**Hand-over after the customer visit: walking musical bee**

The customer runs toy shops and wants a battery bee for children from three years. It should seem to walk about the floor by itself, with six striding legs, beating wings, a turning head, flashing antennae and a tune. Parents won't rescue it from under the sofa, so it must work itself free when something blocks it. They plan 100,000 a year.

What they asked for:

- Travel at 0.15 to 0.25 m/s on hard, flat indoor floors.
- One to two strides a second, and a head that turns at least 15 degrees each way.
- It stands in their display box, 175 long, 135 wide and 185 mm high inside, wherever the motion happens to stop.
- No more than 350 g with cells.
- Three AA cells (each up to 14.5 mm across and 50.5 mm long), so 4.5 V. It draws 1.6 W and plays for 4 hours on a set. A child must not reach the cells without a tool.
- Their test house pulls with 90 N on anything a child can grip, and twists with 0.45 N m. Nothing may come off.
- Children will hold a leg or force the head while it runs. The drive must survive both.

The maker is a plastics moulder that assembles toys. Its moulds open straight, with side cores on two sides at most. Assembly is by hand, at benches with simple tools.

# The design

## Legs for show, wheels for travel

The first choice is whether the legs carry the toy. Six load-bearing legs on one crankshaft would walk straight into a wall and stay there, because both sides always step at the same rate. So wheels carry the bee and the legs only stride.

The shoes must then never touch the floor. The toe lies 33 mm below the hub and 19.3 mm ahead of it, so it reaches √(33² + 19.3²) = 38.2 mm from the pivot. The fixed leg posts stand 40 mm high, which leaves 1.8 mm at any angle. The middle pivots never sink below 40.2 mm.

## Fitting three cells behind a chest

Two cells end to end take 101 mm. With a 54 mm chest and 11 mm of overhanging head that makes 166 mm before springs, walls and a speaker behind them, so the 175 mm box is lost. Three cells side by side need a bay of only 54.5 by 43.6 mm, and it fits under the abdomen. Motor and gears fill the chest, and the speaker sits in the tail.

## Getting away from the wall

A bumper switch with a reversing circuit and a steered wheel would work, but it adds a sensor, electronics and a second actuator. I use a swivelling drive unit under the chest. An upright spindle drives two 18 mm tyres through a 16-tooth pinion and a 20-tooth crown.

When the body is blocked, the spindle's torque swings the unit round until the toy can leave. A skidding tyre drives the swivel with an arm of 9 × 16/20 = 7.2 mm and holds it back with half the track, 6.6 mm. If one tyre carries all the load, that leaves 0.6 mm of arm, which friction in the bearing under the nose can use up. The track must be made narrower before release.

## One motor, two ratios

A size 130 motor should turn about 6,000 rpm at 0.25 A. A 9-tooth pinion and a 32-tooth crown drive an upright shaft that feeds both outputs:

- Wheels: 32/9 × 23/9 × 26/10 × 20/16 = 29.5 to 1. That gives 203 rpm and 0.19 m/s.
- Legs: 32/9 × 21 = 74.7 to 1, or 80 rpm.

The 21 to 1 step is a worm. Spur gears would need at least two pairs in its place, in a chest that is already full.

At 0.25 A the motor gives about 0.6 mN m. The wheels take 0.1, and 0.5 × 74.7 × 40 % leaves 15 mN m at the crank. With both tyres skidding I estimate 0.85 mN m for the wheels. With the legs that makes 1.35, against 1.6 at stall on half-used cells. This leaves little to spare.

Acetal meshes with nylon at every pair. The worm's shaft, the spindle and the wheels' axle are 2 mm thick and cold headed, with a 2.8 mm collar as a stop for most of what is pressed on.

## A leg that a child holds

The worm cannot be driven backward, so a pushed leg would load module 0.5 teeth directly. A slip clutch on the crankshaft prevents that. It has six 30-degree ramps under a spring of 0.6 mm wire, compressed from 9 to 5 mm, which gives about 6 N. I expect it to slip at 22 mN m greased and 45 dry. Even dry, a link that pulls square to the crank then sees 45/3.8 = 12 N; near the ends of its stroke it sees more.

## Three legs and a wing from one crank

A crank for every leg would need a gear train past the cells. Instead each side has one crank of 3.8 mm throw. The middle leg rides on its pin, and three links swing all three legs through about 25 degrees. A longer throw would bring the shoes together; they pass about 1.3 mm apart.

The wing needs no drive of its own. It turns on the middle leg's top pin, and a slot in it rides on the rear leg's top pin, which nods it about 11 degrees. The two cranks are opposed, so one wing rises as the other falls. One leg design serves all six places, and one wing serves both sides.

## A head that can be forced

An eccentric of 3.2 mm moves a slider, which pushes a pin 9.5 mm from the neck's axis: asin(3.2/9.5) = 19.7 degrees each way. The clutch cannot spare a head that is forced while the eccentric stands at the end of its stroke. Twisted outward, the neck's arm meets a rib at 23 degrees. Twisted back toward the middle it meets no stop, and one slider finger takes 0.45 N m / (9.5 mm × cos 19.7°) = 50 N. A rib 0.4 mm behind the slider keeps that finger from bowing off the pin.

## Under the 90 N pull

A pull straight down acts at the shoe, 15 mm outside the step where the front post thins to 7.5 mm. That is 1,350 N mm on 41 mm³, or 33 MPa, in ABS that yields near 43. The middle legs hang on acetal crank pins, where 17.7 mm of lever gives 39 MPa. A flange behind the shell holds each crank in. A pull sideways, away from the body, is worse: the shoe's middle is about 28 mm below the post, and 90 × 28/41 = 61 MPa is past yield. Before release the posts, and the crank pins that take the same legs, must be made thicker, and the hub screw's hold on a tilted leg has to be tested. The model still has the thinner posts and pins.

The antennae are silicone, soft, to bend if a child falls on them (to be tested), and translucent for the lamps in their roots. Each has an eye round one of the head's screw tubes. The thinnest stalk, 5.8 mm across, sees 90/26.4 = 3.4 MPa.

## What the moulds ask for

At this volume all plastic pieces are injection moulded, with ABS for shells, legs and wings. The shells have 1.7 mm walls and 0.6 degrees of draft on most ribs and bosses. The lower body needs one side core on each side, for wheel stubs and screw holes, which uses up the shop's limit. The gear case parts in the plane of its upright shafts, so their bearings are open half grooves and need no side core. Antennae and tyres are compression moulded, the cell contacts are stamped, and the crankshaft is sawn from hexagon bar.

## Wires and current

The slide switch breaks the positive lead to everything. One resettable fuse guards the cells and a second, smaller one the motor. Three keyed plugs join base, motor and lamps to the board. The lamps' plug passes through the 6.2 mm neck bore, and slits on both sides of the neck joint grip the wires.

## Building it and opening it

The right half of the gear case lies open side up and takes motor, shafts, swivel and clutch one at a time. The left half closes it, and the crankshaft goes through. Contacts, switch, speaker and board go into the lower body, then the gear case. Links and legs follow from the inner layer outward. The finished head and upper body drop straight down, and five screws from below hold them. The drive wheels and their cover come next, then cells and door. The door has a single screw, which a washer keeps in place.

## Check against the request

- **Box:** met. About 152 long with the wing at its rearmost, 116 over the shoes and 162 mm high.
- **Mass:** about 300 g by estimate, against 350; to be weighed.
- **Speed and stride:** 0.19 m/s and 1.3 strides a second, if the motor holds 6,000 rpm; to be tested. Half-used cells give about 3.6 V and 4,300 rpm, so 0.14 m/s and 0.96 strides: missed. That needs a stronger motor, geared faster.
- **Head:** met, 19.7 degrees each way, or about 18 with all play lost.
- **Freeing itself:** to be tested, above all on half-used cells. A long skid draws about 0.44 A, which may trip the motor's 0.25 A fuse. Resettable fuses trip at about twice the current they hold, so none carries the skid yet trips at stall (0.63 A). The board must sense a stall and switch the motor off instead.
- **Supply:** 4.5 V met. 1.6 W is 0.36 A, or 1.4 Ah in 4 hours, which alkaline cells should give; to be tested.
- **Cells behind a tool:** met, by the door's screw.
- **Tune and flashing antennae:** speaker and lamps are drawn; the sound chip isn't in the model yet.
- **90 N and 0.45 N m:** probably missed where a shoe is pulled sideways, since its post yields; the rest is to be tested. Inside corners of the leg may reach yield locally even under a downward pull.
- **Held leg, forced head:** to be tested. A dry clutch takes about 1.5 mN m from the motor before it slips, close to stall on half-used cells, and skidding tyres add 0.85, which is past stall on fresh ones (2.1). Grease halves the clutch's share, so its ramps must be greased at assembly. The slider's finger is the weak piece: 50 N × 3.4 mm on 4.3 mm³ is 39 MPa, near the yield of moist nylon, so it must be thicker.
- **Tooling and assembly:** met. No piece needs side cores on more than two sides, and screwdriver, hand press, glue and solder do the rest.

The drive unit's cover runs 1.1 mm above the floor. I accept that for hard floors, but the bee will not cross a rug.

design.py (build123d, millimetres) builds the pieces and their assembly, and ends with product, the parts list, where each made piece names the folder of its shop programs. Its other words: bodies: what moves as one, the first standing still; joins: how the copies of a body hold; joints: a tree, each at 0 in the pose drawn; holds_by: the pair that keeps a setting, or hand, or load; flexible: thin and springy; loops: pins that close a linkage; couples: gears, screws, belts and cables; rolls: how it runs on the floor; cables: drawn only; order: each copy with the way it comes from, and how far; show: about six seconds of the product at work; along: threaded on before the wire is fixed; yearly: how many are made in a year; spec: the ratings, loads, sizes and flows of such a product; turn: leaves its place by turning; drives: what moves each axis. Part 1 of 3:

FILE: design.py
"""Walking musical bee: one motor drives a bump-and-go unit, six legs, two wings and the head."""
import math
from bisect import bisect
from functools import cache

from build123d import *

# The tail points to +x; the left side is side -1 (-y). Heights are above the floor.

# ---- mouldings and screws
WALL = 1.7  # shells
RIB = 1.3
DRAFT = 0.6  # degrees
LIP_IN, LIP_OUT, LIP_H, LIP_PLAY = 1.64, 1.0, 0.8, 0.06  # tongue at the seams, from the outside
SCREW_D, SCREW_PITCH, PILOT_D, CLEAR_D = 2.2, 1.0, 1.8, 2.4  # tapping screws
SCREW_LONG, SCREW_SHORT, PILOT_DEEP = 6.5, 4.5, 7.3
BOSS_D, WELL_D, TUBE_D, WELL_FLOOR = 4.4, 4.6, 7.0, 1.5
WASHER_D, WASHER_T = 7.2, 0.7
LEAD = 0.3  # lead-in chamfers

# ---- body
SEAM_Z, NECK_Z, BELLY_Z = 40, 69, 16.5
CHEST_X = -27
CHEST = [(17.4, BELLY_Z + 0.5), (23, 24), (26.3, 32), (27.2, SEAM_Z), (26.3, 48), (23.8, 56), (20.2, 63), (16, NECK_Z)]  # radius, height
TAIL_X, WAIST_X = 72, -18
BACK_LINE = [(TAIL_X, SEAM_Z), (69.5, 47.5), (62, 56.5), (50, 64), (35, 68.5), (20, 70), (5, 68.3), (-8, 63.5), (WAIST_X, 57)]
BELLY_LINE = [(TAIL_X, SEAM_Z), (69.5, 33.5), (62, 27.5), (50, 22.3), (35, 18.2), (20, 17.2), (5, 18.5), (-8, 22), (WAIST_X, 26)]
FLANK_LINE = [(TAIL_X, 0), (69.5, 9), (62, 18), (50, 25), (35, 28.8), (20, 29.7), (5, 28), (-8, 23.5), (WAIST_X, 18)]
BACK_FULL, BELLY_FULL = 2.2, 2.9  # 2 is an ellipse
HUMP_R, HUMP_LOW, HUMP_HIGH, HUMP_Y, HUMP_EDGE = 14.3, 11.8, 17.3, 30.3, 1.2  # the flat round the crank
BOX_X0, BOX_X1, BOX_Y, BOX_R = -16.5, 57, 23.3, 6
SKIRT_R, SKIRT_Z, SKIRT_RIBS, SKIRT_RIB_Z = 18, 4, (25, 130, 230, 335), 10.3
BLEND, HUMP_BLEND = 3, 1.5  # where box, skirt and sting run into the body, and where the flats do
STING = [(23.2, 68.6, 0.9, 1.4), (24, 68.5, 2.1, 3.2), (26, 67.9, 3.3, 5.4), (29, 66.6, 4.9, 8.4), (33, 64.6, 7, 11.8), (38.5, 62.3, 9.1, 13.6)]  # height, x, half length, half width
PANELS = {"tail": (46.3, 80, 54.3, 53, 2), "back": (7, 20, 62.5, 13.5, 1.5)}  # from x, to x, deck height, screw x, corner
PANEL_PLAY = 0.1
BODY_SCREWS = [(-40.7, -16.6), (-40.7, 16.6), (11.4, -25.4), (11.4, 25.4), (52, -18.2)]
BODY_JOINT_Z = 38
WELL_ARCH = [(2.15, 24), (1.5, 29), (0, 32)]  # half width, height: where a middle screw's well breaks through the flank

# ---- legs and wings; Y values are distances from the middle
POST_X, POST_ROOT_D = 34, 9
POST_RIB_X, POST_RIB_Y, POST_RIB_T = 2.4, 17.1, 2.2  # two ribs behind each post
CRANK_X, CRANK_Z, THROW, CRANK_D, CRANK_ANGLE = -2, 44, 3.8, 15.4, 130
CRANK_HOLE_R = 7.95
CRANK_HUB_D, CRANK_HUB_Y, CRANK_HEX_Y, CRANK_FLANGE_D, CRANK_FLANGE_Y = 7.4, 17.1, 23, 17.8, HUMP_Y - WALL - 0.5
THIGH, LINK, FRONT_LINK = 17.7, 33.6, 33.3  # the shoes pass each other 1.3 apart, and 0.9 with all play taken up
PIVOT_D, PIVOT_BORE, FLOAT = 6, 6.2, 0.3
SEAT_D, SEAT_BORE, HUB_SEAT = 7.5, 7.7, 1.5  # posts, crank pins and top pins are this thick up to their last step, and so far into a hub
LINK_T, LINK_BAR_T, LINK_W, LINK_EYE, LINK_COLLAR_D = 2.4, 2, 7.6, 11.2, 9.6
INNER_Y = 32.7  # front link and wing
OUTER_Y = INNER_Y + LINK_T + FLOAT  # cross link and rear link
LEG_Y = OUTER_Y + LINK_T + FLOAT
LEG_T, THIGH_TOP_R, HUB_D, HUB_H, HUB_RING_D, HUB_RING_H, HUB_RECESS_D, HUB_FLOOR = 3.8, 5.4, 14.3, 4.8, 10.6, 0.5, 8.3, 2.6
POST_END_Y = LEG_Y + HUB_FLOOR + FLOAT
LOBE_D, LOBE_DROP = 11.4, 3.3
PIN_HOLE_D, PIN_HOLE_DEEP = 4, 2.8
CAP_D, CAP_T, CAP_STEM_D, CAP_STEM_L = 8.4, 1.2, 3, 4.6
PIN_L, PIN_STEP = LEG_Y - INNER_Y + FLOAT, LINK_T + FLOAT
SHANK_W, SHANK_T, ANKLE_OUT, ANKLE_DROP, LEG_END, SOLE_DROP = 8.8, 4.8, 12, 21, 25, 33
SHANK_RIB, SHANK_RIB_H = 2.5, 2  # the channel's two ribs run on behind the hub
SHOE_TOP = [(-19, 0), (-18.1, 5), (-15, 9.1), (-10, 10.6), (-5, 9.9), (0, 9.5), (4.6, 9.3), (6.3, 7), (6.7, 0)]
SHOE_PLAN = [(-19, 0), (-16.8, 5.2), (-11, 7.7), (-5, 7), (-1, 6.3), (3.2, 6.2), (5.9, 4), (6.7, 0)]
SHOE_FULL, SHOE_WALL, WELT, WELT_H, CUFF_L, CUFF_W, CUFF_Z, CUFF_ROLL = 2.9, 1.5, 0.3, 1.7, 11.8, 8.8, 11.6, 1.9
WING_WEB, WING_RIM = 1.2, 1.5
WING_PIN, WING_SLOT, WING_SLOT_SLOPE = 38.5, (-7, 4), 13  # the slot runs this far each way from that point
WING_EDGE = [  # from the pivot, x toward the slot: from the lower notch round the root and the tip to the upper notch
    (55.8, 20.5), (53.5, 12.8), (50.8, 4.9), (47.2, -1.9), (43, -5.8), (36, -7.9), (26, -7.8), (15.6, -7.1), (5, -6.1), (-0.5, -5.2), (-4, -2.8), (-4.8, 1.1), (-3.2, 5.8), (0.5, 12.4), (6.2, 20.4),
    (13.4, 29), (28.3, 43.1), (43.9, 53.9), (59.9, 62.1), (68.3, 65.3), (76.8, 67.7), (81.3, 68.1), (84.4, 66.6), (86, 64), (85.9, 60.6), (84, 54.4), (80.1, 47.8), (75.1, 42), (69.5, 37.5)]
WING_LOBE = (65.8, 27.6)  # on the arc between the notches

# ---- head, about the neck's axis
NECK_X, HEAD_TURN = -31.5, 4
HEAD_TOP, HEAD_LOW, HEAD_HALF, CHIN_Z = 135, 67, 33.4, NECK_Z + 0.4
HEAD = {  # top line, bottom line and plan from the tip to the seam; place of the widest line and slimming of the top, at the tip
    -1: ([(-34, 92.5), (-32, 100), (-27.2, 108), (-24.4, 118), (-19, 127), (-10, 133), (0, HEAD_TOP)], [(-34, 92.5), (-29.8, 81.5), (-20, 73), (-10, 68.8), (0, HEAD_LOW)], [(-34, 0), (-30, 15), (-22, 25), (-11, 31.4), (0, HEAD_HALF)], 0.36, 0.45),
    1: ([(40.7, 98), (37.8, 114), (30.5, 126), (16, 133.6), (0, HEAD_TOP)], [(40.7, 98), (38.2, 86), (32, 76.5), (16, 68.7), (0, HEAD_LOW)], [(40.7, 0), (36, 19.5), (27, 28), (14, 32.3), (0, HEAD_HALF)], 0.46, 0)}
HEAD_FULL, HEAD_WIDEST, HEAD_SLIM = 2.5, 0.32, 0.05
HEAD_SCREWS = [(-13, 120.5), (13, 120.5), (-26, 82), (26, 82)]
HEAD_JOINT_X, HEAD_RIB_END = -7, 45
EYE_AT, EYE_AXIS = (-0.8, 28, 107.5), (-0.14, 1, 0.285)
EYE_R, EYE_BULGE, EYE_SUNK = 17.3, 7, 0.1
EYE_FLANGE, EYE_FLANGE_TOP, EYE_FLANGE_T = 1.6, -3.4, 1.2
EYE_RIBS, EYE_RIB_X, EYE_RIB_T, EYE_PLAY = ((27, 97), (22, 115)), 10, 1.1, 0.1  # y and height of the ribs that hold each flange
EYE_NOTCH = (1.8, 2.4)  # its width at root and mouth; a key in it keeps the pupil looking forward
ROOT_Y, ROOT_D, BALL_D, ANTENNA_SWEEP = 4.3, 8.4, 14, 28
ROOT_Z, ROOT_FLANGE_L, ROOT_FLANGE_H, ROOT_SQUEEZE, ROOT_RIBS_Y, ROOT_JAW_X = 127.6, 14, 3.4, 0.3, (1.8, 5.4), 4.8
ROOT_EYE_D, ROOT_EYE_BORE = 12.2, 6.9  # round a screw tube of the head
ANTENNAE = {  # outward, height, diameter; the last is the ball's middle
    -1: [(0, 135, ROOT_D), (0.5, 143, 7.6), (2.2, 151, 6.4), (5.2, 155.8, 5.8), (10, 156.8, 6), (16, 155.9, 6.6), (23, 153.9, 7), (29.5, 151.6, 7)],
    1: [(0, 135, ROOT_D), (1.5, 144.5, 7.6), (4.6, 153.4, 6.4), (9.8, 158.6, 5.8), (16, 157.3, 6), (21.8, 151, 6.8), (25.6, 143.2, 7.2), (27.5, 134.5, 7.2)]}
ANTENNA_RINGS = (0.56, 0.66, 0.76)

# ---- gearbox
MODULE, PRESSURE, BACKLASH, SHIFT = 0.5, 20, 0.14, 0.3  # the shift thickens the teeth of the 9 and 10 tooth pinions
Z_PINION, Z_CROWN, Z_WORM_WHEEL, Z_IDLER, Z_IDLER_PINION, Z_SPINDLE_GEAR, Z_SPINDLE_PINION, Z_AXLE_CROWN = 9, 32, 21, 23, 10, 26, 16, 20
SHAFT_D, SHAFT_POINT, RUN_BORE, PRESS_BORE = 2, 0.2, 2.1, 1.95
STEP_D, STEP_BORE, STEP_L = 2.8, 2.9, 2.4  # each shaft's collar: its gears are pressed against it
HEX, HEX_PRESS, HEX_SLIDE, HEX_ROUND, CRANKSHAFT_L = 3, 2.9, 3.1, 3.55, 61
SPUR_Z, SPUR_W, WORM_WHEEL_W, SPINDLE_GEAR_Z = 35.8, 2.6, 3, 32.8
WORM_R, WORM_Z, WORM_L = 2.75, SPUR_Z + SPUR_W + STEP_L, 6
WORM_X = CRANK_X - WORM_R - MODULE * Z_WORM_WHEEL / 2
IDLER_X = WORM_X - MODULE * (Z_PINION + Z_IDLER) / 2
MOTOR_X, MOTOR_Z, MOTOR_STOP_T, MOTOR_STOP_Y = -21.1, 48.3, 1.6, 5
CROWN_Z = MOTOR_Z + MODULE * Z_PINION / 2
CROWN_FACE, AXLE_CROWN_FACE = (-0.15, 1.0), (-0.15, 0.7)  # from the pitch circle
CROWN_BACK, CROWN_TIP, CROWN_ROOT, CROWN_HUB_D, GEAR_HUB_D = 1.9, 0.42, 0.68, 3.6, 4.6
WORM_SHAFT_L, SPINDLE_Z, SPINDLE_L, SPINDLE_PINION_W, IDLER_PIN_L, IDLER_PIN_Z = 19.8, 12.6, 27.8, 4.4, 10, 30.5
CASE_Y, CASE_TOP, CASE_FLOOR, SNOUT_Z, SNOUT_HALF, SNOUT_FLOOR, CASE_FRONT, CASE_REAR = 12, 57.3, 34.3, 20.4, 10, 2, -44.4, 8
CASE_CHIN, CASE_STEP_X, SHELF_Z, DECK_Z = 31.6, -11.4, (38.55, 40.65), (30.55, 32.7)  # shelf and deck bear the upright shafts
CASE_SCREWS = [(4.5, 53.3), (-15.3, 28.4), (-40.4, 35.2)]
SPIGOT_H, END_FLOAT = 1.2, 0.1
CASE_RIBS_X, CASE_RIB_W = (-42, -18), 14  # the upper body bears on the case here
CLIPS, CLIP_L, CLIP_H = [(-3, 51.5), (-33, 42)], 3, 2.6  # hold the motor's wires
EAR_X, EAR_Y, EAR_Z, EAR_T, EAR_PILOT = -22.6, 19, 28, 2, 4.5

# ---- slip clutch, along the crankshaft
JOURNAL_D, COLLAR_D, COLLAR_T, COLLAR_Y, COLLAR_HUB_D = 6, 8.4, 1.2, 9.3, 7.5
SLEEVE_D, SLEEVE_BORE, SLEEVE_END = 5.4, 5.7, 4.6
DOG_D, DOG_T, DOG_FLANGE_D, DOG_FLANGE_T, DOG_TEETH, DOG_TOOTH, DOG_RAMP = 8.8, 2.3, 11.8, 1.4, 6, 0.5, 30
PRONGS, PRONG_R, PRONG_W, DOG_LIFT = 3, 4.6, 4, 0.7  # they turn the dog at its rim, where friction hardly hinders its lift; their shoulders end that lift
DOG_FACE = -WORM_WHEEL_W / 2 - DOG_TOOTH
CLUTCH_SPRING = dict(wire=0.6, outer=7.2, active_coils=3, free_length=9, fitted_length=COLLAR_Y + DOG_FACE - DOG_T)

# ---- head drive
ECCENTRIC, ECCENTRIC_D, ECCENTRIC_HUB_D, NECK_ARM, NECK_ARM_W, NECK_PIN_D = 3.2, 12.2, 5.6, 9.5, 8, 3.6
SLIDER_Y, SLIDER_T, SLIDER_TOP, GUIDE_X, GUIDE_D = 12.3, 2, 61, -28, 4
SLIDER_HALF, YOKE_HALF, YOKE_DEEP, JAW_T, FINGER_T, FINGER_ROOT = 5.7, 6.5, 2.4, 2.6, 2.8, 1.5
NECK_D, NECK_BORE, NECK_SQUARE, NECK_FOOT_Z, NECK_FLANGE_T, NECK_TOP_Z, NECK_SHELF_Z = 12, 6.2, 8.5, 61.5, 1.5, 80.5, 76.3
NECK_ARM_END, NECK_ARM_R = 12, 3.6
HEAD_STOP, HEAD_STOP_L, HEAD_STOP_T = 23, 16, 1.4  # a head that is forced meets its stop at this angle, 3 beyond the eccentric's stroke
BACKING_PLAY, BACKING_T, BACKING_LEAD, BACKING_END_X = 0.4, 1.4, 0.7, -10.5  # the rib behind the slider's top

# ---- bump-and-go unit and rear wheels
RING_R, RING_Z, RING_TOP, RING_T = 19.8, 1.1, 9.5, 1.2
TYRE_D, TYRE_BORE, TYRE_W, RIM_D, BEAD_H, BEAD_W = 18, 13.7, 3.5, 14, 0.4, 1
DRIVE_TRACK, AXLE_STEP_Y = 13.2, 3.5  # a skidding tyre holds the swivel back at half the track, 6.6, but drives it round at 9 x 16 / 20 = 7.2
CARRIER_X, CARRIER_Y, CARRIER_TOP, CARRIER_WALL, CARRIER_SCREW_X, CARRIER_JOINT_Z = 11.2, 10.5, 20, 1.5, 12.2, 5.6
SWIVEL_D, SWIVEL_COLLAR_D, SWIVEL_COLLAR_Z, SWIVEL_COLLAR_T, SWIVEL_TIP_D, SWIVEL_TOP = 6, 9, SNOUT_Z + SNOUT_FLOOR + 0.3, 1.5, 5, DECK_Z[0] - 0.05
AXLE_L, CARRIER_HUB_Z = 2 * CARRIER_Y, SPINDLE_Z + SPINDLE_PINION_W - 0.6
WHEEL_X, WHEEL_D, WHEEL_W, WHEEL_Y, WHEEL_FLOOR, STUB_D = 43.5, 19, 5.6, 25.1, 2.8, 5
BRACKET_X, BRACKET_Y, WEB_T, WEB_END = (40, 48.8), WHEEL_Y - FLOAT, 2.3, {-1: 5, 1: 15.9}  # the right web stops at the door's ear

# ---- cells and electrics
CELL_D, CELL_L, CELL_PITCH = 14.3, 50.3, 14.5  # IEC LR6 (AA)
BAY_X0, BAY_X1, BAY_Y, BAY_ROOF, BAY_WALL, DOOR_T = -8.5, 46, 21.8, 32.7, 1.5, 1.5
CELL_Z = BELLY_Z + DOOR_T + 0.2 + CELL_D / 2
DOOR_SCREW, DOOR_SCREW_SUNK, DOOR_EAR, DOOR_TAB_Y, DOOR_TAB_W, DOOR_TAB_T = (51.4, 12), 1.9, 3.3, 14.5, 8, 1.3
DOOR_EAR_TOP = BELLY_Z + DOOR_SCREW_SUNK + DOOR_T
RETAINER_D, RETAINER_T = 4.5, 0.5
CONTACT_T, CONTACT_W, CONTACT_LOW, CONTACT_CORNER, STRAP_W = 0.38, 6, 5, 0.3, 2
TAG_W, TAG_R, TAG_HOLE, TAG_HOLE_DOWN = 3.4, 0.2, 1.2, 1.7
END_TAG, BRIDGE_TAG = (4, 45), (2.6, 90)  # length above the bay's roof, and how far it is bent over
POLE_GAP, POLE_RIB_H = 6.3, 0.7  # an LR6 plus pole is 5.5 across at most and 1 high at least; its minus pole is 7 across at least
CELL_SPRING = dict(wire=0.4, outer=4.6, active_coils=3.5, free_length=8, fitted_length=BAY_X1 - BAY_X0 - CELL_L - 2 * CONTACT_T)
BOARD_AT, BOARD_L, BOARD_W, BOARD_T, BOARD_SCREW_Y = (24.5, 0, 41), 25, 34, 1.6, 13
WIRE_D, WIRE_SLIT, WIRE_HOLE, LEAD_HOLE = 1, 0.9, 0.7, 0.9
PH = dict(name="PH", pitch=2, ends=1.95, front=1.7, back=2.8, high=6, mated=8, hole=0.75)  # JST PH plug and socket
ZH = dict(name="ZH", pitch=1.5, ends=1.5, front=1.3, back=2.2, high=4.5, mated=5.6, hole=0.7)  # JST ZH, whose plug passes through the neck
CONNECTORS = {"Base": (PH, 6, (8.5, 0)), "Motor": (PH, 2, (-9.5, -7)), "Lamp": (ZH, 2, (-9.5, 7))}  # series, ways, place on the board
LAMP_BOARD_L, LAMP_BOARD_W, LAMP_BOARD_T, LAMP_PITCH, LAMP_RISE = ROOT_FLANGE_L, 13, 1, 2.54, 6.5  # the lamps stand on their leads, above the crown
LAMP_PADS = [(3.9, -1.5), (3.9, 1.5)]
LAMP_HOLES = [(way * LAMP_PITCH / 2, side * ROOT_Y) for side in (-1, 1) for way in (-1, 1)]
SPEAKER_X, SPEAKER_Z, DUCT_D, SPEAKER_LUGS = 53.5, 35.7, 24.6, (45, 180, 265)
SLOTS, SLOT_X, SLOT_W, SLOT_PITCH = 5, (55.1, 61), 2, 3.7
SPEAKER_D = 28  # outside diameter
SPEAKER_H = 5  # depth over all
SPEAKER_RIM = 2  # width of the gasket on the rim
SPEAKER_RIM_H = 0.6  # gasket thickness
SPEAKER_TRAY = 2.6  # basket depth, rim to floor
SPEAKER_FLOOR = 22  # diameter of the basket's floor
SPEAKER_CUP = 13.5  # magnet cup diameter
SPEAKER_VENT = 2.2  # vents in the floor
SWITCH_AT, SWITCH_L, SWITCH_W, SWITCH_H, SWITCH_TRAVEL = (51.5, 0.7), 12.7, 6.9, 8, 4
SWITCH_SCREW, SWITCH_TOP = (SWITCH_AT[0], -8.6), BELLY_Z + WALL + SWITCH_H
MOTOR_D, MOTOR_FLATS, MOTOR_L, MOTOR_CAP_L, MOTOR_BOSS, MOTOR_TAB_Y, MOTOR_TAB_L = 20.1, 15.1, 25, 5, 6.1, 6.6, 3  # size 130

UP = (Align.CENTER, Align.CENTER, Align.MIN)
DOWN = (Align.CENTER, Align.CENTER, Align.MAX)
CUT, KEEP = Mode.SUBTRACT, Mode.INTERSECT
SIDES = (-1, 1)
ALONG_X = Plane.YZ  # u is y, v is z
ALONG_Y = Plane.XZ  # u is x, v is z, and its normal is -y


def sin(angle):
    return math.sin(math.radians(angle))


def cos(angle):
    return math.cos(math.radians(angle))


def tan(angle):
    return math.tan(math.radians(angle))


# ---------------------------------------------------------------- features
def turned(profile, u=0, v=0, on=Plane.XY):
    """A solid of revolution through (radius, height) points, standing at u, v on a plane."""
    section = Face(Wire.make_polygon([(r, 0, z) for r, z in profile]))
    return Solid.revolve(section, 360, Axis.Z).moved(on.location * Pos(u, v))


def peg(d, tip, root, u=0, v=0, on=Plane.XY, draft=DRAFT):
    """A boss or a cored hole, d across at its tip and wider toward its root."""
    return turned([(0, tip), (d / 2, tip), (d / 2 + abs(root - tip) * tan(draft), root), (0, root)], u, v, on)


def rod(d, start, end, u=0, v=0, on=Plane.XY):
    return peg(d, start, end, u, v, on, 0)


def rib(u0, u1, v0, v1, tip, root, on=Plane.XY, draft=DRAFT):
    """A rib or a pocket, of the given outline at its tip and wider toward its root."""
    (u0, u1), (v0, v1) = sorted((u0, u1)), sorted((v0, v1))
    ends = [Wire.make_polygon([(u0 - g, v0 - g, z), (u1 + g, v0 - g, z), (u1 + g, v1 + g, z), (u0 - g, v1 + g, z)]) for z, g in ((tip, 0), (root, abs(root - tip) * tan(draft)))]
    return Solid.make_loft(ends, True).moved(on.location)


def block(x0, x1, y0, y1, z0, z1):
    return Solid.make_box(abs(x1 - x0), abs(y1 - y0), abs(z1 - z0), Plane((min(x0, x1), min(y0, y1), min(z0, z1))))


def prism(points, start, end, on=Plane.XY):
    return Solid.extrude(Face(Wire.make_polygon([(u, v, start) for u, v in points])), (0, 0, end - start)).moved(on.location)


def pilot(mouth, way, u=0, v=0, on=Plane.XY, deep=PILOT_DEEP):
    """The hole for a tapping screw, with its lead-in."""
    return turned([(0, mouth - way * 0.1), (CLEAR_D / 2, mouth - way * 0.1), (PILOT_D / 2, mouth + way * 0.4), (PILOT_D / 2 - deep * tan(DRAFT), mouth + way * deep), (0, mouth + way * deep)], u, v, on)


def well(joint, mouth, u=0, v=0, on=Plane.XY):
    """The well in which a screw's head sits, WELL_FLOOR short of the joint."""
    way = math.copysign(1, mouth - joint)
    seat = joint + way * WELL_FLOOR
    return turned([(0, joint - way * 0.1), (CLEAR_D / 2, joint - way * 0.1), (CLEAR_D / 2, seat), (WELL_D / 2, seat), (WELL_D / 2 + abs(mouth - seat) * tan(DRAFT), mouth), (0, mouth)], u, v, on)


def bore(d, start, end, lead=LEAD, draft=0):
    """A bore along z, d across at its end, with a lead-in at its start."""
    way, mouth = math.copysign(1, end - start), d / 2 + abs(end - start) * tan(draft)
    return turned([(0, start), (mouth + lead, start), (mouth, start + way * lead), (d / 2, end), (0, end)])


def eye_bore(d, thick, u=0, v=0):
    """A bore with a lead-in at both ends."""
    r = d / 2
    return turned([(0, 0), (r + LEAD, 0), (r, LEAD), (r, thick - LEAD), (r + LEAD, thick), (0, thick)], u, v)


def hexagon(flats, start, end, turn=0, v=0):
    return prism([(flats / 2 / cos(30) * cos(turn + 60 * k), v + flats / 2 / cos(30) * sin(turn + 60 * k)) for k in range(6)], start, end)


def side_plane(side):
    """Normal outward on that side, v up; u is -side * x."""
    return Plane((0, 0, 0), (-side, 0, 0), (0, side, 0))


# ---------------------------------------------------------------- sculpted surfaces
def trace(points, wall, inward, ways=None, steps=240):
    """Points along a spline, moved by wall to its left (inward = 1) or right."""
    line = Edge.make_spline([Vector(*p) for p in points], ways and [Vector(*w).normalized() for w in ways], scale=False)
    places = [(line.position_at(k / steps), line.tangent_at(k / steps)) for k in range(steps + 1)]
    return [(p.X - inward * wall * t.Y, p.Y + inward * wall * t.X) for p, t in places]


def guide_line(points, wall, end, steps=240):
    """A guide curve leaves its tip square to x, and ends at a "seam", "open" or at another "tip"."""
    run, rise = math.copysign(1, points[-1][0] - points[0][0]), math.copysign(1, points[1][1] - points[0][1])
    last = {"seam": (run, rise * tan(1)), "tip": (0, -rise), "open": (points[-1][0] - points[-2][0], points[-1][1] - points[-2][1])}[end]
    return trace(points, wall, -run * rise, [(0, rise), last], steps)


def guide(points, wall, end):
    line = sorted(guide_line(points, wall, end))
    xs = [x for x, _ in line]

    def value(x):
        k = min(max(bisect(xs, x), 1), len(xs) - 1)
        (x0, a), (x1, b) = line[k - 1], line[k]
        return a + (b - a) * (x - x0) / (x1 - x0)
    return value


def oval(x, half, low, high, widest, full, slim=0):
    """A section across x; full is (above, below) the widest line, and slim narrows the top."""
    points = []
    for k in range(24):
        a, b = cos(15 * k - 90), sin(15 * k - 90)
        n = full[b < 0]
        r = (abs(a) ** n + abs(b) ** n) ** (-1 / n)
        points.append(Vector(x, half * r * a * (1 - slim * max(r * b, 0) ** 2), widest + r * b * (high - widest if b > 0 else widest - low)))
    return Wire([Edge.make_spline(points, periodic=True, parameters=list(range(25)))])


def skin(top, bottom, plan, wall, end, section, count=18):
    """A loft along x between three guide curves, wall inside them."""
    high, low, half = (guide(line, wall, end) for line in (top, bottom, plan))
    tip, far = top[0][0], top[-1][0]
    way = math.copysign(wall, far - tip)
    tip, far = tip + way, far - way * (end == "tip")
    if end == "tip":
        shares = [(1 - cos(6 + 168 * k / count)) / 2 for k in range(count + 1)]
    else:
        shares = [1 - cos(3 + 87 * k / count) for k in range(count + 1)]
    xs = [tip + (far - tip) * s for s in shares]
    return Solid.make_loft([section(x, half(x), low(x), high(x), 1 - s) for x, s in zip(xs, shares)])


@cache
def abdomen(wall):
    return skin(BACK_LINE, BELLY_LINE, FLANK_LINE, wall, "open", lambda x, half, low, high, _: oval(x, half, low, high, SEAM_Z, (BACK_FULL, BELLY_FULL)))


@cache
def chest(wall):
    line = [Vector(r, 0, z) for r, z in trace(CHEST, wall, 1, steps=14)]
    a, b = line[0], line[-1]
    corners = [b, Vector(b.X - 2, 0, b.Z + 2), Vector(0, 0, b.Z + 2), Vector(0, 0, a.Z), a]
    section = Face(Wire([Edge.make_spline(line), *(Edge.make_line(p, q) for p, q in zip(corners, corners[1:]))]))
    return Solid.revolve(section, 360, Axis.Z).moved(Pos(CHEST_X)).split(Plane.XY.offset(NECK_Z - wall), Keep.BOTTOM)


def hump(wall, up):
    """The flat round the crank, below (-1) or above (1) the seam."""
    with BuildPart() as flat:
        with BuildSketch(ALONG_Y):
            with Locations((CRANK_X, SEAM_Z - up * 0.3)):
                Ellipse(HUMP_R - wall, (HUMP_HIGH if up > 0 else HUMP_LOW) - wall)
        extrude(amount=HUMP_Y + 2, both=True)
        for side in SIDES:
            split(bisect_by=Plane((0, side * (HUMP_Y - wall), SEAM_Z), z_dir=(0, side, up * tan(1))), keep=Keep.BOTTOM)
        if wall < HUMP_EDGE / 2:
            fillet([e for f in flat.faces().filter_by(GeomType.PLANE) for e in f.edges()], HUMP_EDGE)
    return flat.part


def seam_outline(inset):
    with BuildSketch() as outline:
        flank = guide_line(FLANK_LINE, inset, "open", 30)
        with BuildLine():
            line = Spline(*[(x, -y) for x, y in flank[:0:-1]], *flank)
            Line(line @ 1, line @ 0)
        make_face()
        with Locations((CHEST_X, 0)):
            Circle(max(r for r, _ in CHEST) - inset)
        with Locations((CRANK_X, 0)):
            Rectangle(2 * (HUMP_R - inset), 2 * (HUMP_Y - inset))
    return outline.sketch.face()


def seam_slab(inset, start, end):
    return Solid.extrude(seam_outline(inset).moved(Pos(0, 0, SEAM_Z + start)), (0, 0, end - start))


def sting(wall):
    rows = [row for row in STING if row[2] > wall + 1] if wall else STING
    return Solid.make_loft([Wire([Edge.make_ellipse(b - wall, a - wall, Plane((x, 0, z), (0, 1, 0), (0, 0, 1)))]) for z, x, a, b in rows])


def blended(body, lobe, wall, radius=BLEND, behind=-math.inf):
    """The two as one; on the outside they run into each other in a blend, behind that x."""
    both = body + lobe
    return both if wall else both.fillet(radius, [edge for edge in new_edges(body, lobe, combined=both) if edge.center().X > behind])


@cache
def lower_form(wall):
    """The lower body's outside, or what lies wall inside it."""
    with BuildPart() as box:  # round the cells
        with BuildSketch(Plane.XY.offset(BELLY_Z + wall)):
            with Locations(((BOX_X0 + BOX_X1) / 2, 0)):
                RectangleRounded(BOX_X1 - BOX_X0 - 2 * wall, 2 * (BOX_Y - wall), BOX_R - wall)
        extrude(amount=SEAM_Z - BELLY_Z - 2, taper=-DRAFT)
    belly = blended(blended(abdomen(wall), sting(wall), wall), box.part, wall, behind=BAY_X0)
    breast = blended(chest(wall), peg(2 * (SKIRT_R - wall), SKIRT_Z - wall, SNOUT_Z + 4, CHEST_X, draft=1), wall)
    with BuildPart() as form:
        add(blended(belly + breast, hump(wall, -1), wall, HUMP_BLEND))
        split(bisect_by=Plane.XY.offset(SEAM_Z), keep=Keep.BOTTOM)
    return form.part


def panel_recess(name, more):
    x0, x1, deck, _, corner = PANELS[name]
    lean = 20 * tan(1)
    with BuildPart() as recess:
        with BuildSketch(ALONG_Y) as notch:
            Polygon((x0 - more, deck - max(more, 0)), (x1 + more, deck - max(more, 0)), (x1 + more + lean * math.copysign(1, 0.5 - more), deck + 20), (x0 - more - lean * math.copysign(1, 0.5 - more), deck + 20), align=None)
            fillet(notch.vertices().group_by(Axis.Y)[0], corner + abs(more))
        extrude(amount=2 * HUMP_Y, both=True)
    return recess.part


@cache
def upper_form(wall):
    with BuildPart() as form:
        add(blended(abdomen(wall) + chest(wall), hump(wall, 1), wall, HUMP_BLEND))
        split(bisect_by=Plane.XY.offset(SEAM_Z), keep=Keep.TOP)
        add([panel_recess(name, wall) for name in PANELS], mode=CUT)
    return form.part


def head_section(end):
    widest, slim = HEAD[end][3:]
    return lambda x, half, low, high, t: oval(x, half, low, high, low + (high - low) * (HEAD_WIDEST + (widest - HEAD_WIDEST) * t * t), (HEAD_FULL, HEAD_FULL), HEAD_SLIM + (slim - HEAD_SLIM) * t * t)


@cache
def head_form(wall, end):
    """The face (-1) or the back of the head (1), flat under the chin."""
    cup = skin(*HEAD[end][:3], wall, "seam", head_section(end))
    return cup.split(Plane((0, 0, CHIN_Z + wall), z_dir=(-end * tan(DRAFT), 0, 1)), Keep.TOP)


def head_slab(inset, start, end):
    outline = Face(head_section(1)(start, HEAD_HALF - inset, HEAD_LOW + inset, HEAD_TOP - inset, 0))
    return Solid.extrude(outline, (end - start, 0, 0)).split(Plane.XY.offset(CHIN_Z + inset), Keep.TOP)


def eye_plane(side):
    axis = Vector(EYE_AXIS[0], side * EYE_AXIS[1], EYE_AXIS[2]).normalized()
    return Plane((EYE_AT[0], side * EYE_AT[1], EYE_AT[2]), axis.cross(Vector(0, 0, 1)), axis)


def eye_slab(side, radius, start, end):
    return rod(2 * radius, start, end, on=eye_plane(side))


# ---------------------------------------------------------------- body
CELLS = [(-CELL_PITCH, -1), (0, 1), (CELL_PITCH, -1)]  # y, and the way the plus pole points along x
BAY_ENDS = {-1: BAY_X0, 1: BAY_X1}
POSTS = [(x, side) for x in (-POST_X, POST_X) for side in SIDES]


def bay(more):
    """Room for three AA cells (IEC LR6), open downward."""
    return rib(BAY_X0 - more, BAY_X1 + more, -BAY_Y - more, BAY_Y + more, BAY_ROOF + more, BELLY_Z - 0.1 - more)


def door_ear(more, roof=0):
    """The arm and the boss that take the door's screw, more wider and roof higher."""
    (x, y), r = DOOR_SCREW, DOOR_EAR + more
    return [rib(BAY_X1 - 1, x, y - r + 0.1, y + r - 0.1, BELLY_Z + DOOR_T + roof, BELLY_Z - 0.1, draft=0), peg(2 * r, DOOR_EAR_TOP + roof, BELLY_Z - 0.1, x, y)]


def door_windows():  # take the door's hooks
    half = DOOR_TAB_W / 2 + 0.2
    return [block(BAY_X0 - BAY_WALL - 0.3, BAY_X0 + 0.1, side * DOOR_TAB_Y - half, side * DOOR_TAB_Y + half, BELLY_Z - 0.1, BELLY_Z + WALL + DOOR_TAB_T + 0.7) for side in SIDES]


def sound_slots():  # at the foot of the speaker's duct
    middles = [(k - (SLOTS - 1) / 2) * SLOT_PITCH for k in range(SLOTS)]
    return [rib(*SLOT_X, y - SLOT_W / 2 + 0.1, y + SLOT_W / 2 - 0.1, SPEAKER_Z - 3, BELLY_Z - 0.1) for y in middles]


def pivot_profile(*seat):
    """A leg's pivot from its seat outward; the hub screw tightens on its end."""
    step, thick, thin = LEG_Y + HUB_SEAT - FLOAT, SEAT_D / 2, PIVOT_D / 2
    return [*seat, (thick, step - 0.5), (thick - 0.5, step), (thin, step), (thin, POST_END_Y - 0.4), (thin - 0.4, POST_END_Y), (0, POST_END_Y)]


def post(side, x):
    root, shoulder = POST_ROOT_D / 2, (OUTER_Y if x < 0 else LEG_Y) - FLOAT
    return turned(pivot_profile((0, BAY_Y), (root, BAY_Y), (root, shoulder), (SEAT_D / 2, shoulder)), -side * x, SEAM_Z, side_plane(side))


def well_arch(x, y):
    """Takes the knife edge off the well's mouth."""
    with BuildPart() as arch:
        with BuildSketch(ALONG_Y.offset(-y)):
            with BuildLine():
                for way in SIDES:
                    ThreePointArc(*[(x + way * half, z) for half, z in WELL_ARCH])
                Line(*[(x + way * WELL_ARCH[0][0], WELL_ARCH[0][1]) for way in SIDES])
            make_face()
        extrude(amount=math.copysign(WELL_D, -y))
    return arch.part


def post_ribs(x, side):
    return [rib(x + way * (POST_RIB_X - POST_RIB_T / 2), x + way * (POST_RIB_X + POST_RIB_T / 2), side * POST_RIB_Y, side * HUMP_Y, SEAM_Z + POST_ROOT_D / 2, BELLY_Z) for way in SIDES]


def make_lower_body():
    floor, roof, axle = BELLY_Z + WALL, BAY_ROOF + BAY_WALL, WHEEL_D / 2
    bx, _, bz = BOARD_AT
    sx, sy = SWITCH_AT
    with BuildPart() as duct:  # the speaker's rim is sealed on it all round
        add(peg(SPEAKER_D + 0.4, SPEAKER_Z, BELLY_Z, SPEAKER_X))
        lugs = rib(DUCT_D / 2, SPEAKER_D / 2 + RIB, -1.4, 1.4, SPEAKER_Z + 2, BELLY_Z) - peg(SPEAKER_D + 0.2, SPEAKER_Z, SPEAKER_Z + 2.1, draft=5)
        add([lugs.moved(Pos(SPEAKER_X) * Rot(0, 0, angle)) for angle in SPEAKER_LUGS])
        add(peg(DUCT_D, BELLY_Z - 1, SPEAKER_Z + 0.1, SPEAKER_X), mode=CUT)
        add(block(sx - WIRE_D - 0.1, sx + WIRE_D + 0.1, 0, SPEAKER_D, SPEAKER_Z - WIRE_D - 0.1, SPEAKER_Z + 1), mode=CUT)  # for the switch's wires
    with BuildPart() as room:  # the inside
        add(lower_form(WALL))
        add(bay(BAY_WALL), mode=CUT)
        add([peg(TUBE_D, BODY_JOINT_Z, BELLY_Z, x, y, draft=1) for x, y in BODY_SCREWS], mode=CUT)
        add([peg(EAR_PILOT + 2.2, EAR_Z, BELLY_Z, EAR_X, side * (EAR_Y + 0.7)) for side in SIDES], mode=CUT)
        add([peg(BOSS_D, DOOR_EAR_TOP + PILOT_DEEP, BELLY_Z, *DOOR_SCREW), *door_ear(0.2 + RIB, RIB)], mode=CUT)
        add([rib(BAY_X1, sx + 1.5, sy + way * (SWITCH_L / 2 + 0.1), sy + way * (SWITCH_L / 2 + RIB), floor + 4, BELLY_Z) for way in SIDES], mode=CUT)
        add([peg(BOSS_D, SWITCH_TOP, BELLY_Z, *SWITCH_SCREW), rib(sx - 1, sx + 1, SWITCH_SCREW[1], -DUCT_D / 2 - 0.5, SWITCH_TOP - 1, BELLY_Z)], mode=CUT)
        add([blade for x, side in POSTS for blade in post_ribs(x, side)], mode=CUT)
        add([rib(x, -POST_X - POST_RIB_X, y + math.copysign(0.3, y), y + math.copysign(2.6, y), BODY_JOINT_Z - 0.3, BELLY_Z) for x, y in BODY_SCREWS[:2]], mode=CUT)
        add(duct.part, mode=CUT)
        x, y = BODY_SCREWS[-1]
        add(rib(BAY_X1, x, -BOX_Y, y + TUBE_D / 2 - 0.4, roof - 0.2, BELLY_Z, draft=1), mode=CUT)
    with BuildPart() as body:
        add(lower_form(0))
        inside = Solid.make_loft([seam_outline(inset).outer_wire().moved(Pos(0, 0, SEAM_Z + z)) for inset, z in ((LIP_IN - 0.05, -5), (LIP_IN - 0.4, 5))], True)
        add([post(side, x) - inside for x, side in POSTS])
        for side in SIDES:  # a flare under the front posts, and gussets at the rear ones
            add(peg(POST_ROOT_D - 0.4, HUMP_Y, BAY_Y, side * POST_X, SEAM_Z, side_plane(side), 25).split(Plane.XY.offset(SEAM_Z), Keep.BOTTOM))
            add(prism([(POST_X - 6.5, side * 27), (POST_X - 3, side * 36), (POST_X + 3, side * 36), (POST_X + 9, side * 26)], SEAM_Z - RIB, SEAM_Z))
            add(prism([(side * 36.5, SEAM_Z - 3), (side * 26, SEAM_Z - 3), (side * 26, SEAM_Z - 10)], POST_X - RIB / 2, POST_X + RIB / 2, ALONG_X))
        add([rib(SKIRT_R - 1, SKIRT_R + 1, -0.55, 0.55, SKIRT_RIB_Z, SNOUT_Z + 1, draft=0.8).moved(Pos(CHEST_X) * Rot(0, 0, a)) for a in SKIRT_RIBS])
        add(room.part, mode=CUT)
        add(seam_slab(LIP_OUT, -0.3, LIP_H) - seam_slab(LIP_IN, -1, 2))
        add([blade & rod(POST_ROOT_D - 0.1, -HUMP_Y, HUMP_Y, x, SEAM_Z, ALONG_Y) for x, side in POSTS for blade in post_ribs(x, side)])
        add([rod(BOSS_D + 0.2, BODY_JOINT_Z, SEAM_Z + LIP_H + 0.1, x, y) for x, y in BODY_SCREWS], mode=CUT)
        add(rod(2 * CRANK_HOLE_R, -2 * HUMP_Y, 2 * HUMP_Y, CRANK_X, CRANK_Z, ALONG_Y), mode=CUT)
        add(block(CRANK_X - CRANK_HOLE_R - 0.2, CRANK_X + CRANK_HOLE_R + 0.2, -2 * HUMP_Y, 2 * HUMP_Y, SEAM_Z, CRANK_Z), mode=CUT)
        add([bay(0), *door_ear(0.2)], mode=CUT)
        for end, x in BAY_ENDS.items():  # ribs beside the contacts, which also stop the door
            add([rib(x + end * 0.7, x - end * 0.7, y - 0.6, y + 0.6, BELLY_Z + DOOR_T, BAY_ROOF + 0.5) for y in (end * CELL_PITCH / 2, -BAY_Y + 0.4, BAY_Y - 0.4)])
            add([block(x, x - end * (CONTACT_T + 0.12), y - TAG_W / 2 - 0.1, y + TAG_W / 2 + 0.1, BAY_ROOF - 0.2, roof + 1) for y, _ in CELLS], mode=CUT)
        for y, plus in CELLS:  # only a plus pole reaches its contact between these ribs
            x = BAY_ENDS[plus]
            add([rib(x + plus * 0.7, x - plus * (CONTACT_T + POLE_RIB_H), y + way * (POLE_GAP / 2 + 0.1), y + way * (POLE_GAP / 2 + RIB), CELL_Z - CONTACT_LOW + STRAP_W + 0.3, BAY_ROOF + 0.5) for way in SIDES])
        add([prism([(y - 2, BAY_ROOF + 0.2), (y - 0.5, BAY_ROOF - 2.2), (y + 0.5, BAY_ROOF - 2.2), (y + 2, BAY_ROOF + 0.2)], BAY_X0 + 6, BAY_X1 - 6, ALONG_X) for y in (-CELL_PITCH / 2, CELL_PITCH / 2)])
        add(door_windows(), mode=CUT)
        for side in SIDES:  # rear wheel brackets: a cheek, thick round its stub, and a web across the belly
            (front, rear), foot = BRACKET_X, axle - 3.5
            cheek = prism([(WHEEL_X - 8, BELLY_Z + 0.2), (WHEEL_X - 3.4, axle - 1.8), (WHEEL_X - 1.5, foot), (rear - 1.6, foot), (rear - 0.2, foot + 1), (rear, BELLY_Z + 0.2)], 0, -side * HUMP_Y, ALONG_Y)
            add(cheek & rib(0, TAIL_X, side * (BAY_Y + 0.2), side * (BOX_Y - 0.17), axle - 4, BELLY_Z + 0.3, draft=0.8))
            add(cheek & prism([(side * (BOX_Y - 0.6), foot - 1), (side * BRACKET_Y, foot - 1), (side * BRACKET_Y, BELLY_Z - 1.5), (side * (BOX_Y - 0.1), BELLY_Z + 0.1), (side * (BOX_Y - 0.6), BELLY_Z + 0.1)], front, TAIL_X, ALONG_X))
            web = prism([(side * (BAY_Y + 0.5), BELLY_Z + 0.2), (side * (BAY_Y + 0.5), foot + 1.2), (side * (BAY_Y - 1.5), foot + 1.2), (side * WEB_END[side], BELLY_Z + 0.2)], 0, TAIL_X, ALONG_X)
            add(web & rib(rear - 0.3 - WEB_T + 0.2, rear - 0.3, -HUMP_Y, HUMP_Y, foot, BELLY_Z + 0.3, draft=0.8))
            end = WHEEL_Y + WHEEL_FLOOR + FLOAT
            add(turned([(0, BOX_Y), (STUB_D / 2, BOX_Y), (STUB_D / 2, end - LEAD), (STUB_D / 2 - LEAD, end), (0, end)], -side * WHEEL_X, axle, side_plane(side)))
            add(pilot(end, -1, -side * WHEEL_X, axle, side_plane(side), SCREW_SHORT + 0.6), mode=CUT)
            add([pilot(POST_END_Y, -1, -side * x, SEAM_Z, side_plane(side), POST_END_Y - HUMP_Y + 2) for x in (-POST_X, POST_X)], mode=CUT)
        add([peg(BOSS_D, bz, roof - 0.2, bx, side * BOARD_SCREW_Y) for side in SIDES])
        add([peg(EAR_PILOT, EAR_Z + EAR_T - 0.2, EAR_Z - 0.2, EAR_X, side * EAR_Y) for side in SIDES])
        add([well(BODY_JOINT_Z, BELLY_Z - 1, x, y) for x, y in BODY_SCREWS] + [well_arch(x, y) for x, y in BODY_SCREWS[2:4]], mode=CUT)
        add([pilot(bz, -1, bx, side * BOARD_SCREW_Y, deep=bz - roof) for side in SIDES] + [pilot(EAR_Z + EAR_T - 0.2, -1, EAR_X, side * EAR_Y) for side in SIDES], mode=CUT)
        add([pilot(DOOR_EAR_TOP, 1, *DOOR_SCREW, deep=PILOT_DEEP - RIB), pilot(SWITCH_TOP, -1, *SWITCH_SCREW)], mode=CUT)
        add(block(sx - 2, sx + 2, sy - SWITCH_TRAVEL - 0.5, sy + SWITCH_TRAVEL + 0.5, BELLY_Z - 1, floor + 0.1), mode=CUT)  # switch slot
        add(sound_slots(), mode=CUT)
    return body.part


def neck_ring():
    return turned([(0, NECK_Z - 0.2), (NECK_D / 2 + 2, NECK_Z - 0.2), (NECK_D / 2 + 2, CHIN_Z - 0.03), (0, CHIN_Z - 0.03)], NECK_X)


def crank_notch(more):
    r = CRANK_HOLE_R + more
    return rod(2 * r, -HUMP_Y - 3, HUMP_Y + 3, CRANK_X, CRANK_Z, ALONG_Y) + block(CRANK_X - r, CRANK_X + r, -HUMP_Y - 3, HUMP_Y + 3, SEAM_Z - 1, CRANK_Z)

def head_stop(way):
    """A rib from the chest's wall; the neck post's arm meets its end before the pin can leave the slider's fingers"""
    across, along = NECK_ARM_W / 2 - NECK_ARM_R, NECK_ARM_END - NECK_ARM_R
    face, y = across * cos(HEAD_STOP) + along * sin(HEAD_STOP) + NECK_ARM_R, along * cos(HEAD_STOP) - across * sin(HEAD_STOP)
    return rib(NECK_X + way * face, NECK_X + way * (face + HEAD_STOP_L), y - HEAD_STOP_T / 2, y + HEAD_STOP_T / 2, NECK_FOOT_Z, NECK_Z)


def slider_backing():
    """A rib from a screw's boss to the chest's wall; it keeps the slider's fingers on the pin when the head is forced against the locked eccentric"""
    face, flare = SLIDER_Y + SLIDER_T + BACKING_PLAY, (NECK_Z - CASE_TOP) * tan(DRAFT)
    back = face + BACKING_T
    section = [(face + BACKING_LEAD, CASE_TOP), (back, CASE_TOP), (back + flare, NECK_Z), (face - flare, NECK_Z), (face, CASE_TOP + BACKING_LEAD)]
    return prism(section, BODY_SCREWS[1][0], BACKING_END_X, ALONG_X)


def make_upper_body():
    collar = NECK_FOOT_Z + NECK_FLANGE_T + FLOAT
    with BuildPart() as room:  # the inside
        add(upper_form(WALL))
        add([peg(BOSS_D, SEAM_Z + LIP_H, NECK_Z, x, y, draft=1) for x, y in BODY_SCREWS], mode=CUT)
        add([rib(x - 0.6, x + 0.6, y, y * 1.2, SEAM_Z + LIP_H + 0.3, NECK_Z) for x, y in BODY_SCREWS], mode=CUT)
        add(peg(NECK_D + 3.3, collar, NECK_Z, NECK_X, draft=1), mode=CUT)
        add([rib(x - 0.6, x + 0.6, -CASE_RIB_W / 2, CASE_RIB_W / 2, CASE_TOP + 0.15, NECK_Z) for x in CASE_RIBS_X], mode=CUT)
        add([head_stop(way) for way in SIDES], mode=CUT)
        add(slider_backing(), mode=CUT)
    with BuildPart() as body:
        add(upper_form(0))
        add(room.part, mode=CUT)
        add(seam_slab(LIP_OUT - LIP_PLAY, -1, LIP_H + LIP_PLAY) - seam_slab(WALL + 0.15, -2, 2), mode=CUT)
        add([peg(BOSS_D - 0.2, BODY_JOINT_Z, SEAM_Z + LIP_H + 0.3, x, y, draft=1) for x, y in BODY_SCREWS])
        add([pilot(BODY_JOINT_Z, 1, x, y, deep=12) for x, y in BODY_SCREWS], mode=CUT)
        add(block(CASE_RIBS_X[1] - 1, CASE_RIBS_X[1] + 1, -WIRE_SLIT / 2, WIRE_SLIT / 2, CASE_TOP, CASE_TOP + CLIP_H + 0.4), mode=CUT)  # grips the lamps' wires
        add(neck_ring())  # the head rides on it
        add(peg(NECK_D + 0.12, CHIN_Z, collar - 1, NECK_X, draft=0.8), mode=CUT)
        add(crank_notch(0), mode=CUT)
        add([rod(POST_ROOT_D + 0.2, -HUMP_Y - 3, HUMP_Y + 3, x, SEAM_Z, ALONG_Y) for x in (-POST_X, POST_X)], mode=CUT)
        add([rod(CLEAR_D, deck - WALL - 0.1, deck + 0.1, x) for _, _, deck, x, _ in PANELS.values()], mode=CUT)
    return body.part


def panel(name):
    _, _, deck, x, _ = PANELS[name]
    with BuildPart() as room:
        add(abdomen(WALL))
        add(peg(BOSS_D, deck - 1, NECK_Z + 2, x), mode=CUT)
    with BuildPart() as cap:
        add(panel_recess(name, -PANEL_PLAY))
        add(abdomen(0), mode=KEEP)
        add(room.part, mode=CUT)
        add(pilot(deck, 1, x, deep=5.6), mode=CUT)
    return cap.part.solids().sort_by(SortBy.VOLUME)[-1]


def make_tail_panel():
    return panel("tail")


def make_back_panel():
    return panel("back")


def make_battery_door():
    top = BELLY_Z + DOOR_T
    with BuildPart() as door:
        add(block(BAY_X0 + 0.3, BAY_X1 - 0.2, -BAY_Y, BAY_Y, BELLY_Z, top))
        add(door_ear(0))
        split(bisect_by=Plane.XY.offset(BELLY_Z))
        ledge = BELLY_Z + WALL + 0.1
        for side in SIDES:  # tabs hook over the floor
            add(prism([(BAY_X0 + 1, BELLY_Z), (BAY_X0 - 0.9, BELLY_Z), (BAY_X0 - 0.9, ledge), (BAY_X0 - 3.2, ledge), (BAY_X0 - 3.2, ledge + DOOR_TAB_T), (BAY_X0 - 0.7, ledge + DOOR_TAB_T), (BAY_X0 + 0.5, top), (BAY_X0 + 1, top)], -side * (DOOR_TAB_Y - DOOR_TAB_W / 2), -side * (DOOR_TAB_Y + DOOR_TAB_W / 2), ALONG_Y))
        add([prism([(y - 2, top - 0.2), (y - 0.5, top + 2.2), (y + 0.5, top + 2.2), (y + 2, top - 0.2)], BAY_X0 + 6, BAY_X1 - 6, ALONG_X) for y in (-CELL_PITCH / 2, CELL_PITCH / 2)])
        add([well(DOOR_EAR_TOP, BELLY_Z, *DOOR_SCREW), rod(RETAINER_D + 0.2, DOOR_EAR_TOP - RETAINER_T, DOOR_EAR_TOP, *DOOR_SCREW)], mode=CUT)
    return door.part


# ---------------------------------------------------------------- head
def head_openings(more):
    """Eyes, antennae and neck, all split by the seam."""
    with BuildPart() as slot:
        with BuildSketch(Plane.XY.offset(ROOT_Z + 1)):
            SlotCenterToCenter(2 * ROOT_Y, ROOT_D + 0.1 + 2 * more, 90)
        extrude(amount=HEAD_TOP + 1 - ROOT_Z)
    half = NECK_SQUARE / 2 + 0.05 + more
    return [slot.part, block(-half, half, -half, half, CHIN_Z - 2, CHIN_Z + WALL + 0.5), *(eye_slab(side, EYE_R + 0.12 + more, EYE_FLANGE_TOP, EYE_BULGE + 3) for side in SIDES)]


def eye_jaw(side, z):
    """Stands in front of the flange's edge, on the rib at height z"""
    on, face, low = eye_plane(side), EYE_FLANGE_TOP + EYE_PLAY, z - EYE_RIB_T / 2
    down = (low - on.origin.Z - face * on.z_dir.Z) / on.y_dir.Z
    edge = on.from_local_coords((side * math.sqrt((EYE_R + EYE_FLANGE) ** 2 - down ** 2), down, face))
    return rib(edge.Y, side * HEAD_HALF, low, low + EYE_RIB_T, EYE_RIB_X, HEAD_RIB_END, ALONG_X)


def eye_key(side):
    """Enters the notch at the rear of the flange"""
    tip = eye_plane(side).from_local_coords((side * (EYE_R + 2 * EYE_PLAY), 0, EYE_FLANGE_TOP - EYE_FLANGE_T / 2))
    return rib(tip.Y - side * EYE_FLANGE_T, side * HEAD_HALF, tip.Z - EYE_RIB_T / 2, tip.Z + EYE_RIB_T / 2, tip.X, HEAD_RIB_END, ALONG_X)


def head_ribs(end):
    far, board = end * HEAD_RIB_END, ROOT_Z - LAMP_BOARD_T
    with BuildPart() as ribs:
        add(rib(-9, 9, NECK_SHELF_Z, NECK_SHELF_Z + 1.1, 0, far, ALONG_X))  # steadies the neck post
        add(rod(NECK_D - 0.1, NECK_SHELF_Z - 1, NECK_TOP_Z), mode=CUT)
        add([rib(side * y - 0.55, side * y + 0.55, board - 2, HEAD_TOP, 0, far, ALONG_X) for side in SIDES for y in ROOT_RIBS_Y])  # jaws that press the antennae onto the lamp board
        mouth = ROOT_FLANGE_L / 2 + 0.15
        add([block(-mouth, mouth, -HEAD_HALF, HEAD_HALF, board, ROOT_Z + ROOT_FLANGE_H - ROOT_SQUEEZE), block(-ROOT_JAW_X, ROOT_JAW_X, -HEAD_HALF, HEAD_HALF, board - 3, ROOT_Z)], mode=CUT)
    with BuildPart() as stops:  # round the eyes' flanges
        back = EYE_FLANGE_TOP - EYE_FLANGE_T - EYE_PLAY
        for side in SIDES:
            if end > 0:
                add([rib(side * (y - 3), side * HEAD_HALF, z - EYE_RIB_T / 2, z + EYE_RIB_T / 2, EYE_RIB_X, far, ALONG_X) for y, z in EYE_RIBS])
                add(eye_slab(side, EYE_R + EYE_FLANGE + 0.2, back, 3 * EYE_BULGE), mode=CUT)
                add([eye_key(side), *(eye_jaw(side, z) for _, z in EYE_RIBS)])
            else:
                edge = eye_plane(side).from_local_coords((-side * (EYE_R + EYE_FLANGE), 0, back))
                add(rib(edge.Y - side * 5, edge.Y - side * 0.05, edge.Z - EYE_RIB_T / 2, edge.Z + EYE_RIB_T / 2, edge.X + 4, far, ALONG_X))
    return [*ribs.solids(), *stops.solids()]


def make_face_shell():
    with BuildPart() as room:
        add(head_form(WALL, -1))
        add(head_ribs(-1), mode=CUT)
        add([peg(BOSS_D, HEAD_JOINT_X, -30, y, z, ALONG_X) for y, z in HEAD_SCREWS], mode=CUT)
    with BuildPart() as shell:
        add(head_form(0, -1))
        add(room.part, mode=CUT)
        add(head_slab(LIP_OUT - LIP_PLAY, 1, -LIP_H - LIP_PLAY) - head_slab(WALL + 0.3, 2, -2), mode=CUT)
        add(head_openings(0), mode=CUT)
        add([pilot(HEAD_JOINT_X, -1, y, z, ALONG_X, SCREW_LONG - 0.5) for y, z in HEAD_SCREWS], mode=CUT)
    return shell.part


def make_rear_head_shell():
    with BuildPart() as room:
        add(head_form(WALL, 1))
        add(head_ribs(1), mode=CUT)
        add([peg(TUBE_D - 0.1, -1, 42, y, z, ALONG_X, 1) for y, z in HEAD_SCREWS], mode=CUT)
    with BuildPart() as shell:
        add(head_form(0, 1))
        add(room.part, mode=CUT)
        add(head_slab(LIP_OUT, 0.4, -LIP_H) - head_slab(LIP_IN, 1, -2))
        add([peg(TUBE_D - 0.5, HEAD_JOINT_X, 0.5, y, z, ALONG_X, 1) for y, z in HEAD_SCREWS])
        add(head_openings(0), mode=CUT)
        add([well(HEAD_JOINT_X, 42, y, z, ALONG_X) for y, z in HEAD_SCREWS], mode=CUT)
    return shell.part


def make_eye():
    back, inner, top = EYE_FLANGE_TOP - EYE_FLANGE_T, EYE_R - 1.5, EYE_BULGE - EYE_SUNK
    with BuildPart() as eye:
        with BuildSketch(Plane.XZ):
            with BuildLine():
                TangentArc((0, top), (EYE_R - 0.05, -EYE_SUNK), tangent=(1, 0))
                Polyline((EYE_R - 0.05, -EYE_SUNK), (EYE_R, EYE_FLANGE_TOP), (EYE_R + EYE_FLANGE, EYE_FLANGE_TOP), (EYE_R + EYE_FLANGE, back), (inner, back), (inner - 0.08, -EYE_SUNK - 0.7))
                TangentArc((0, top - 1.5), (inner - 0.08, -EYE_SUNK - 0.7), tangent=(1, 0))
                Line((0, top - 1.5), (0, top))
            make_face()
        revolve(axis=Axis.Z)
        with BuildSketch(Plane.XY.offset(back)):  # the key's notch
            (root, mouth), rim = EYE_NOTCH, EYE_R + EYE_FLANGE
            Polygon((-EYE_R, -root / 2), (-EYE_R, root / 2), (-rim, mouth / 2), (-rim, -mouth / 2), align=None)
        extrude(amount=EYE_FLANGE_T, mode=CUT)
    return eye.part


def root_place(side):
    return Pos(0, side * ROOT_Y, ROOT_Z) * Rot(0, 0, side * (90 + ANTENNA_SWEEP))


def antenna_foot(side):
    """A flange under the crown, and an eye through which one of the head's screws passes in its tube"""
    (y, z), r, top = HEAD_SCREWS[1], ROOT_EYE_D / 2, ROOT_Z + ROOT_FLANGE_H
    strap = [(0, ROOT_Z), (y - r + 0.2, ROOT_Z), (y - r + 0.2, z), (y + r / 2, z), (y + r / 2, z + r - 1.2), (y - r / 2, top), (0, top)]
    with BuildPart() as foot:
        with BuildSketch(ALONG_X):
            Polygon(*[(side * u, v) for u, v in strap[::side]], align=None)
            with Locations((side * y, z)):
                Circle(r)
                Circle(ROOT_EYE_BORE / 2, mode=CUT)
        extrude(amount=ROOT_FLANGE_L / 2, both=True)
    return foot.part


def antenna(side):
    """In the head's frame; the stalk is drawn along +x from its root, and swept forward."""
    rows = [(0, ROOT_Z + 1, ROOT_D), *ANTENNAE[side]]
    path = Edge.make_spline([Vector(u, 0, z - ROOT_Z) for u, z, _ in rows])
    marks = [0, *(path.param_at_point((u, 0, z - ROOT_Z)) for u, z, _ in rows[1:-1]), 1]

    def station(t):
        k = min(bisect(marks, t), len(marks) - 1)
        d = rows[k - 1][2] + (rows[k][2] - rows[k - 1][2]) * (t - marks[k - 1]) / (marks[k] - marks[k - 1])
        return d, Plane(path @ t, (0, 1, 0), path % t)
    with BuildPart() as stalk:
        add(Solid.make_loft([Wire.make_circle(d / 2, plane) for d, plane in (station(k / 20) for k in range(21))]))
        with Locations(station(1)[1]):
            Sphere(BALL_D / 2)
        for d, plane in map(station, ANTENNA_RINGS):
            add(turned([(0, -0.7), (d / 2 - 0.3, -0.7), (d / 2 + 0.14, -0.15), (d / 2 + 0.14, 0.15), (d / 2 - 0.3, 0.7), (0, 0.7)], on=plane))
    with BuildPart() as feeler:
        add([stalk.part.moved(root_place(side)), antenna_foot(side)])
        add(turned([(0, 0), (2, 0), (2, LAMP_RISE + 1.1), (1.55, LAMP_RISE + 1.1), (1.55, LAMP_RISE + 5.6), (0, LAMP_RISE + 5.6)]).moved(root_place(side)), mode=CUT)  # takes a 3 mm lamp
    return feeler.part


def make_left_antenna():
    return antenna(-1)


def make_right_antenna():
    return antenna(1)
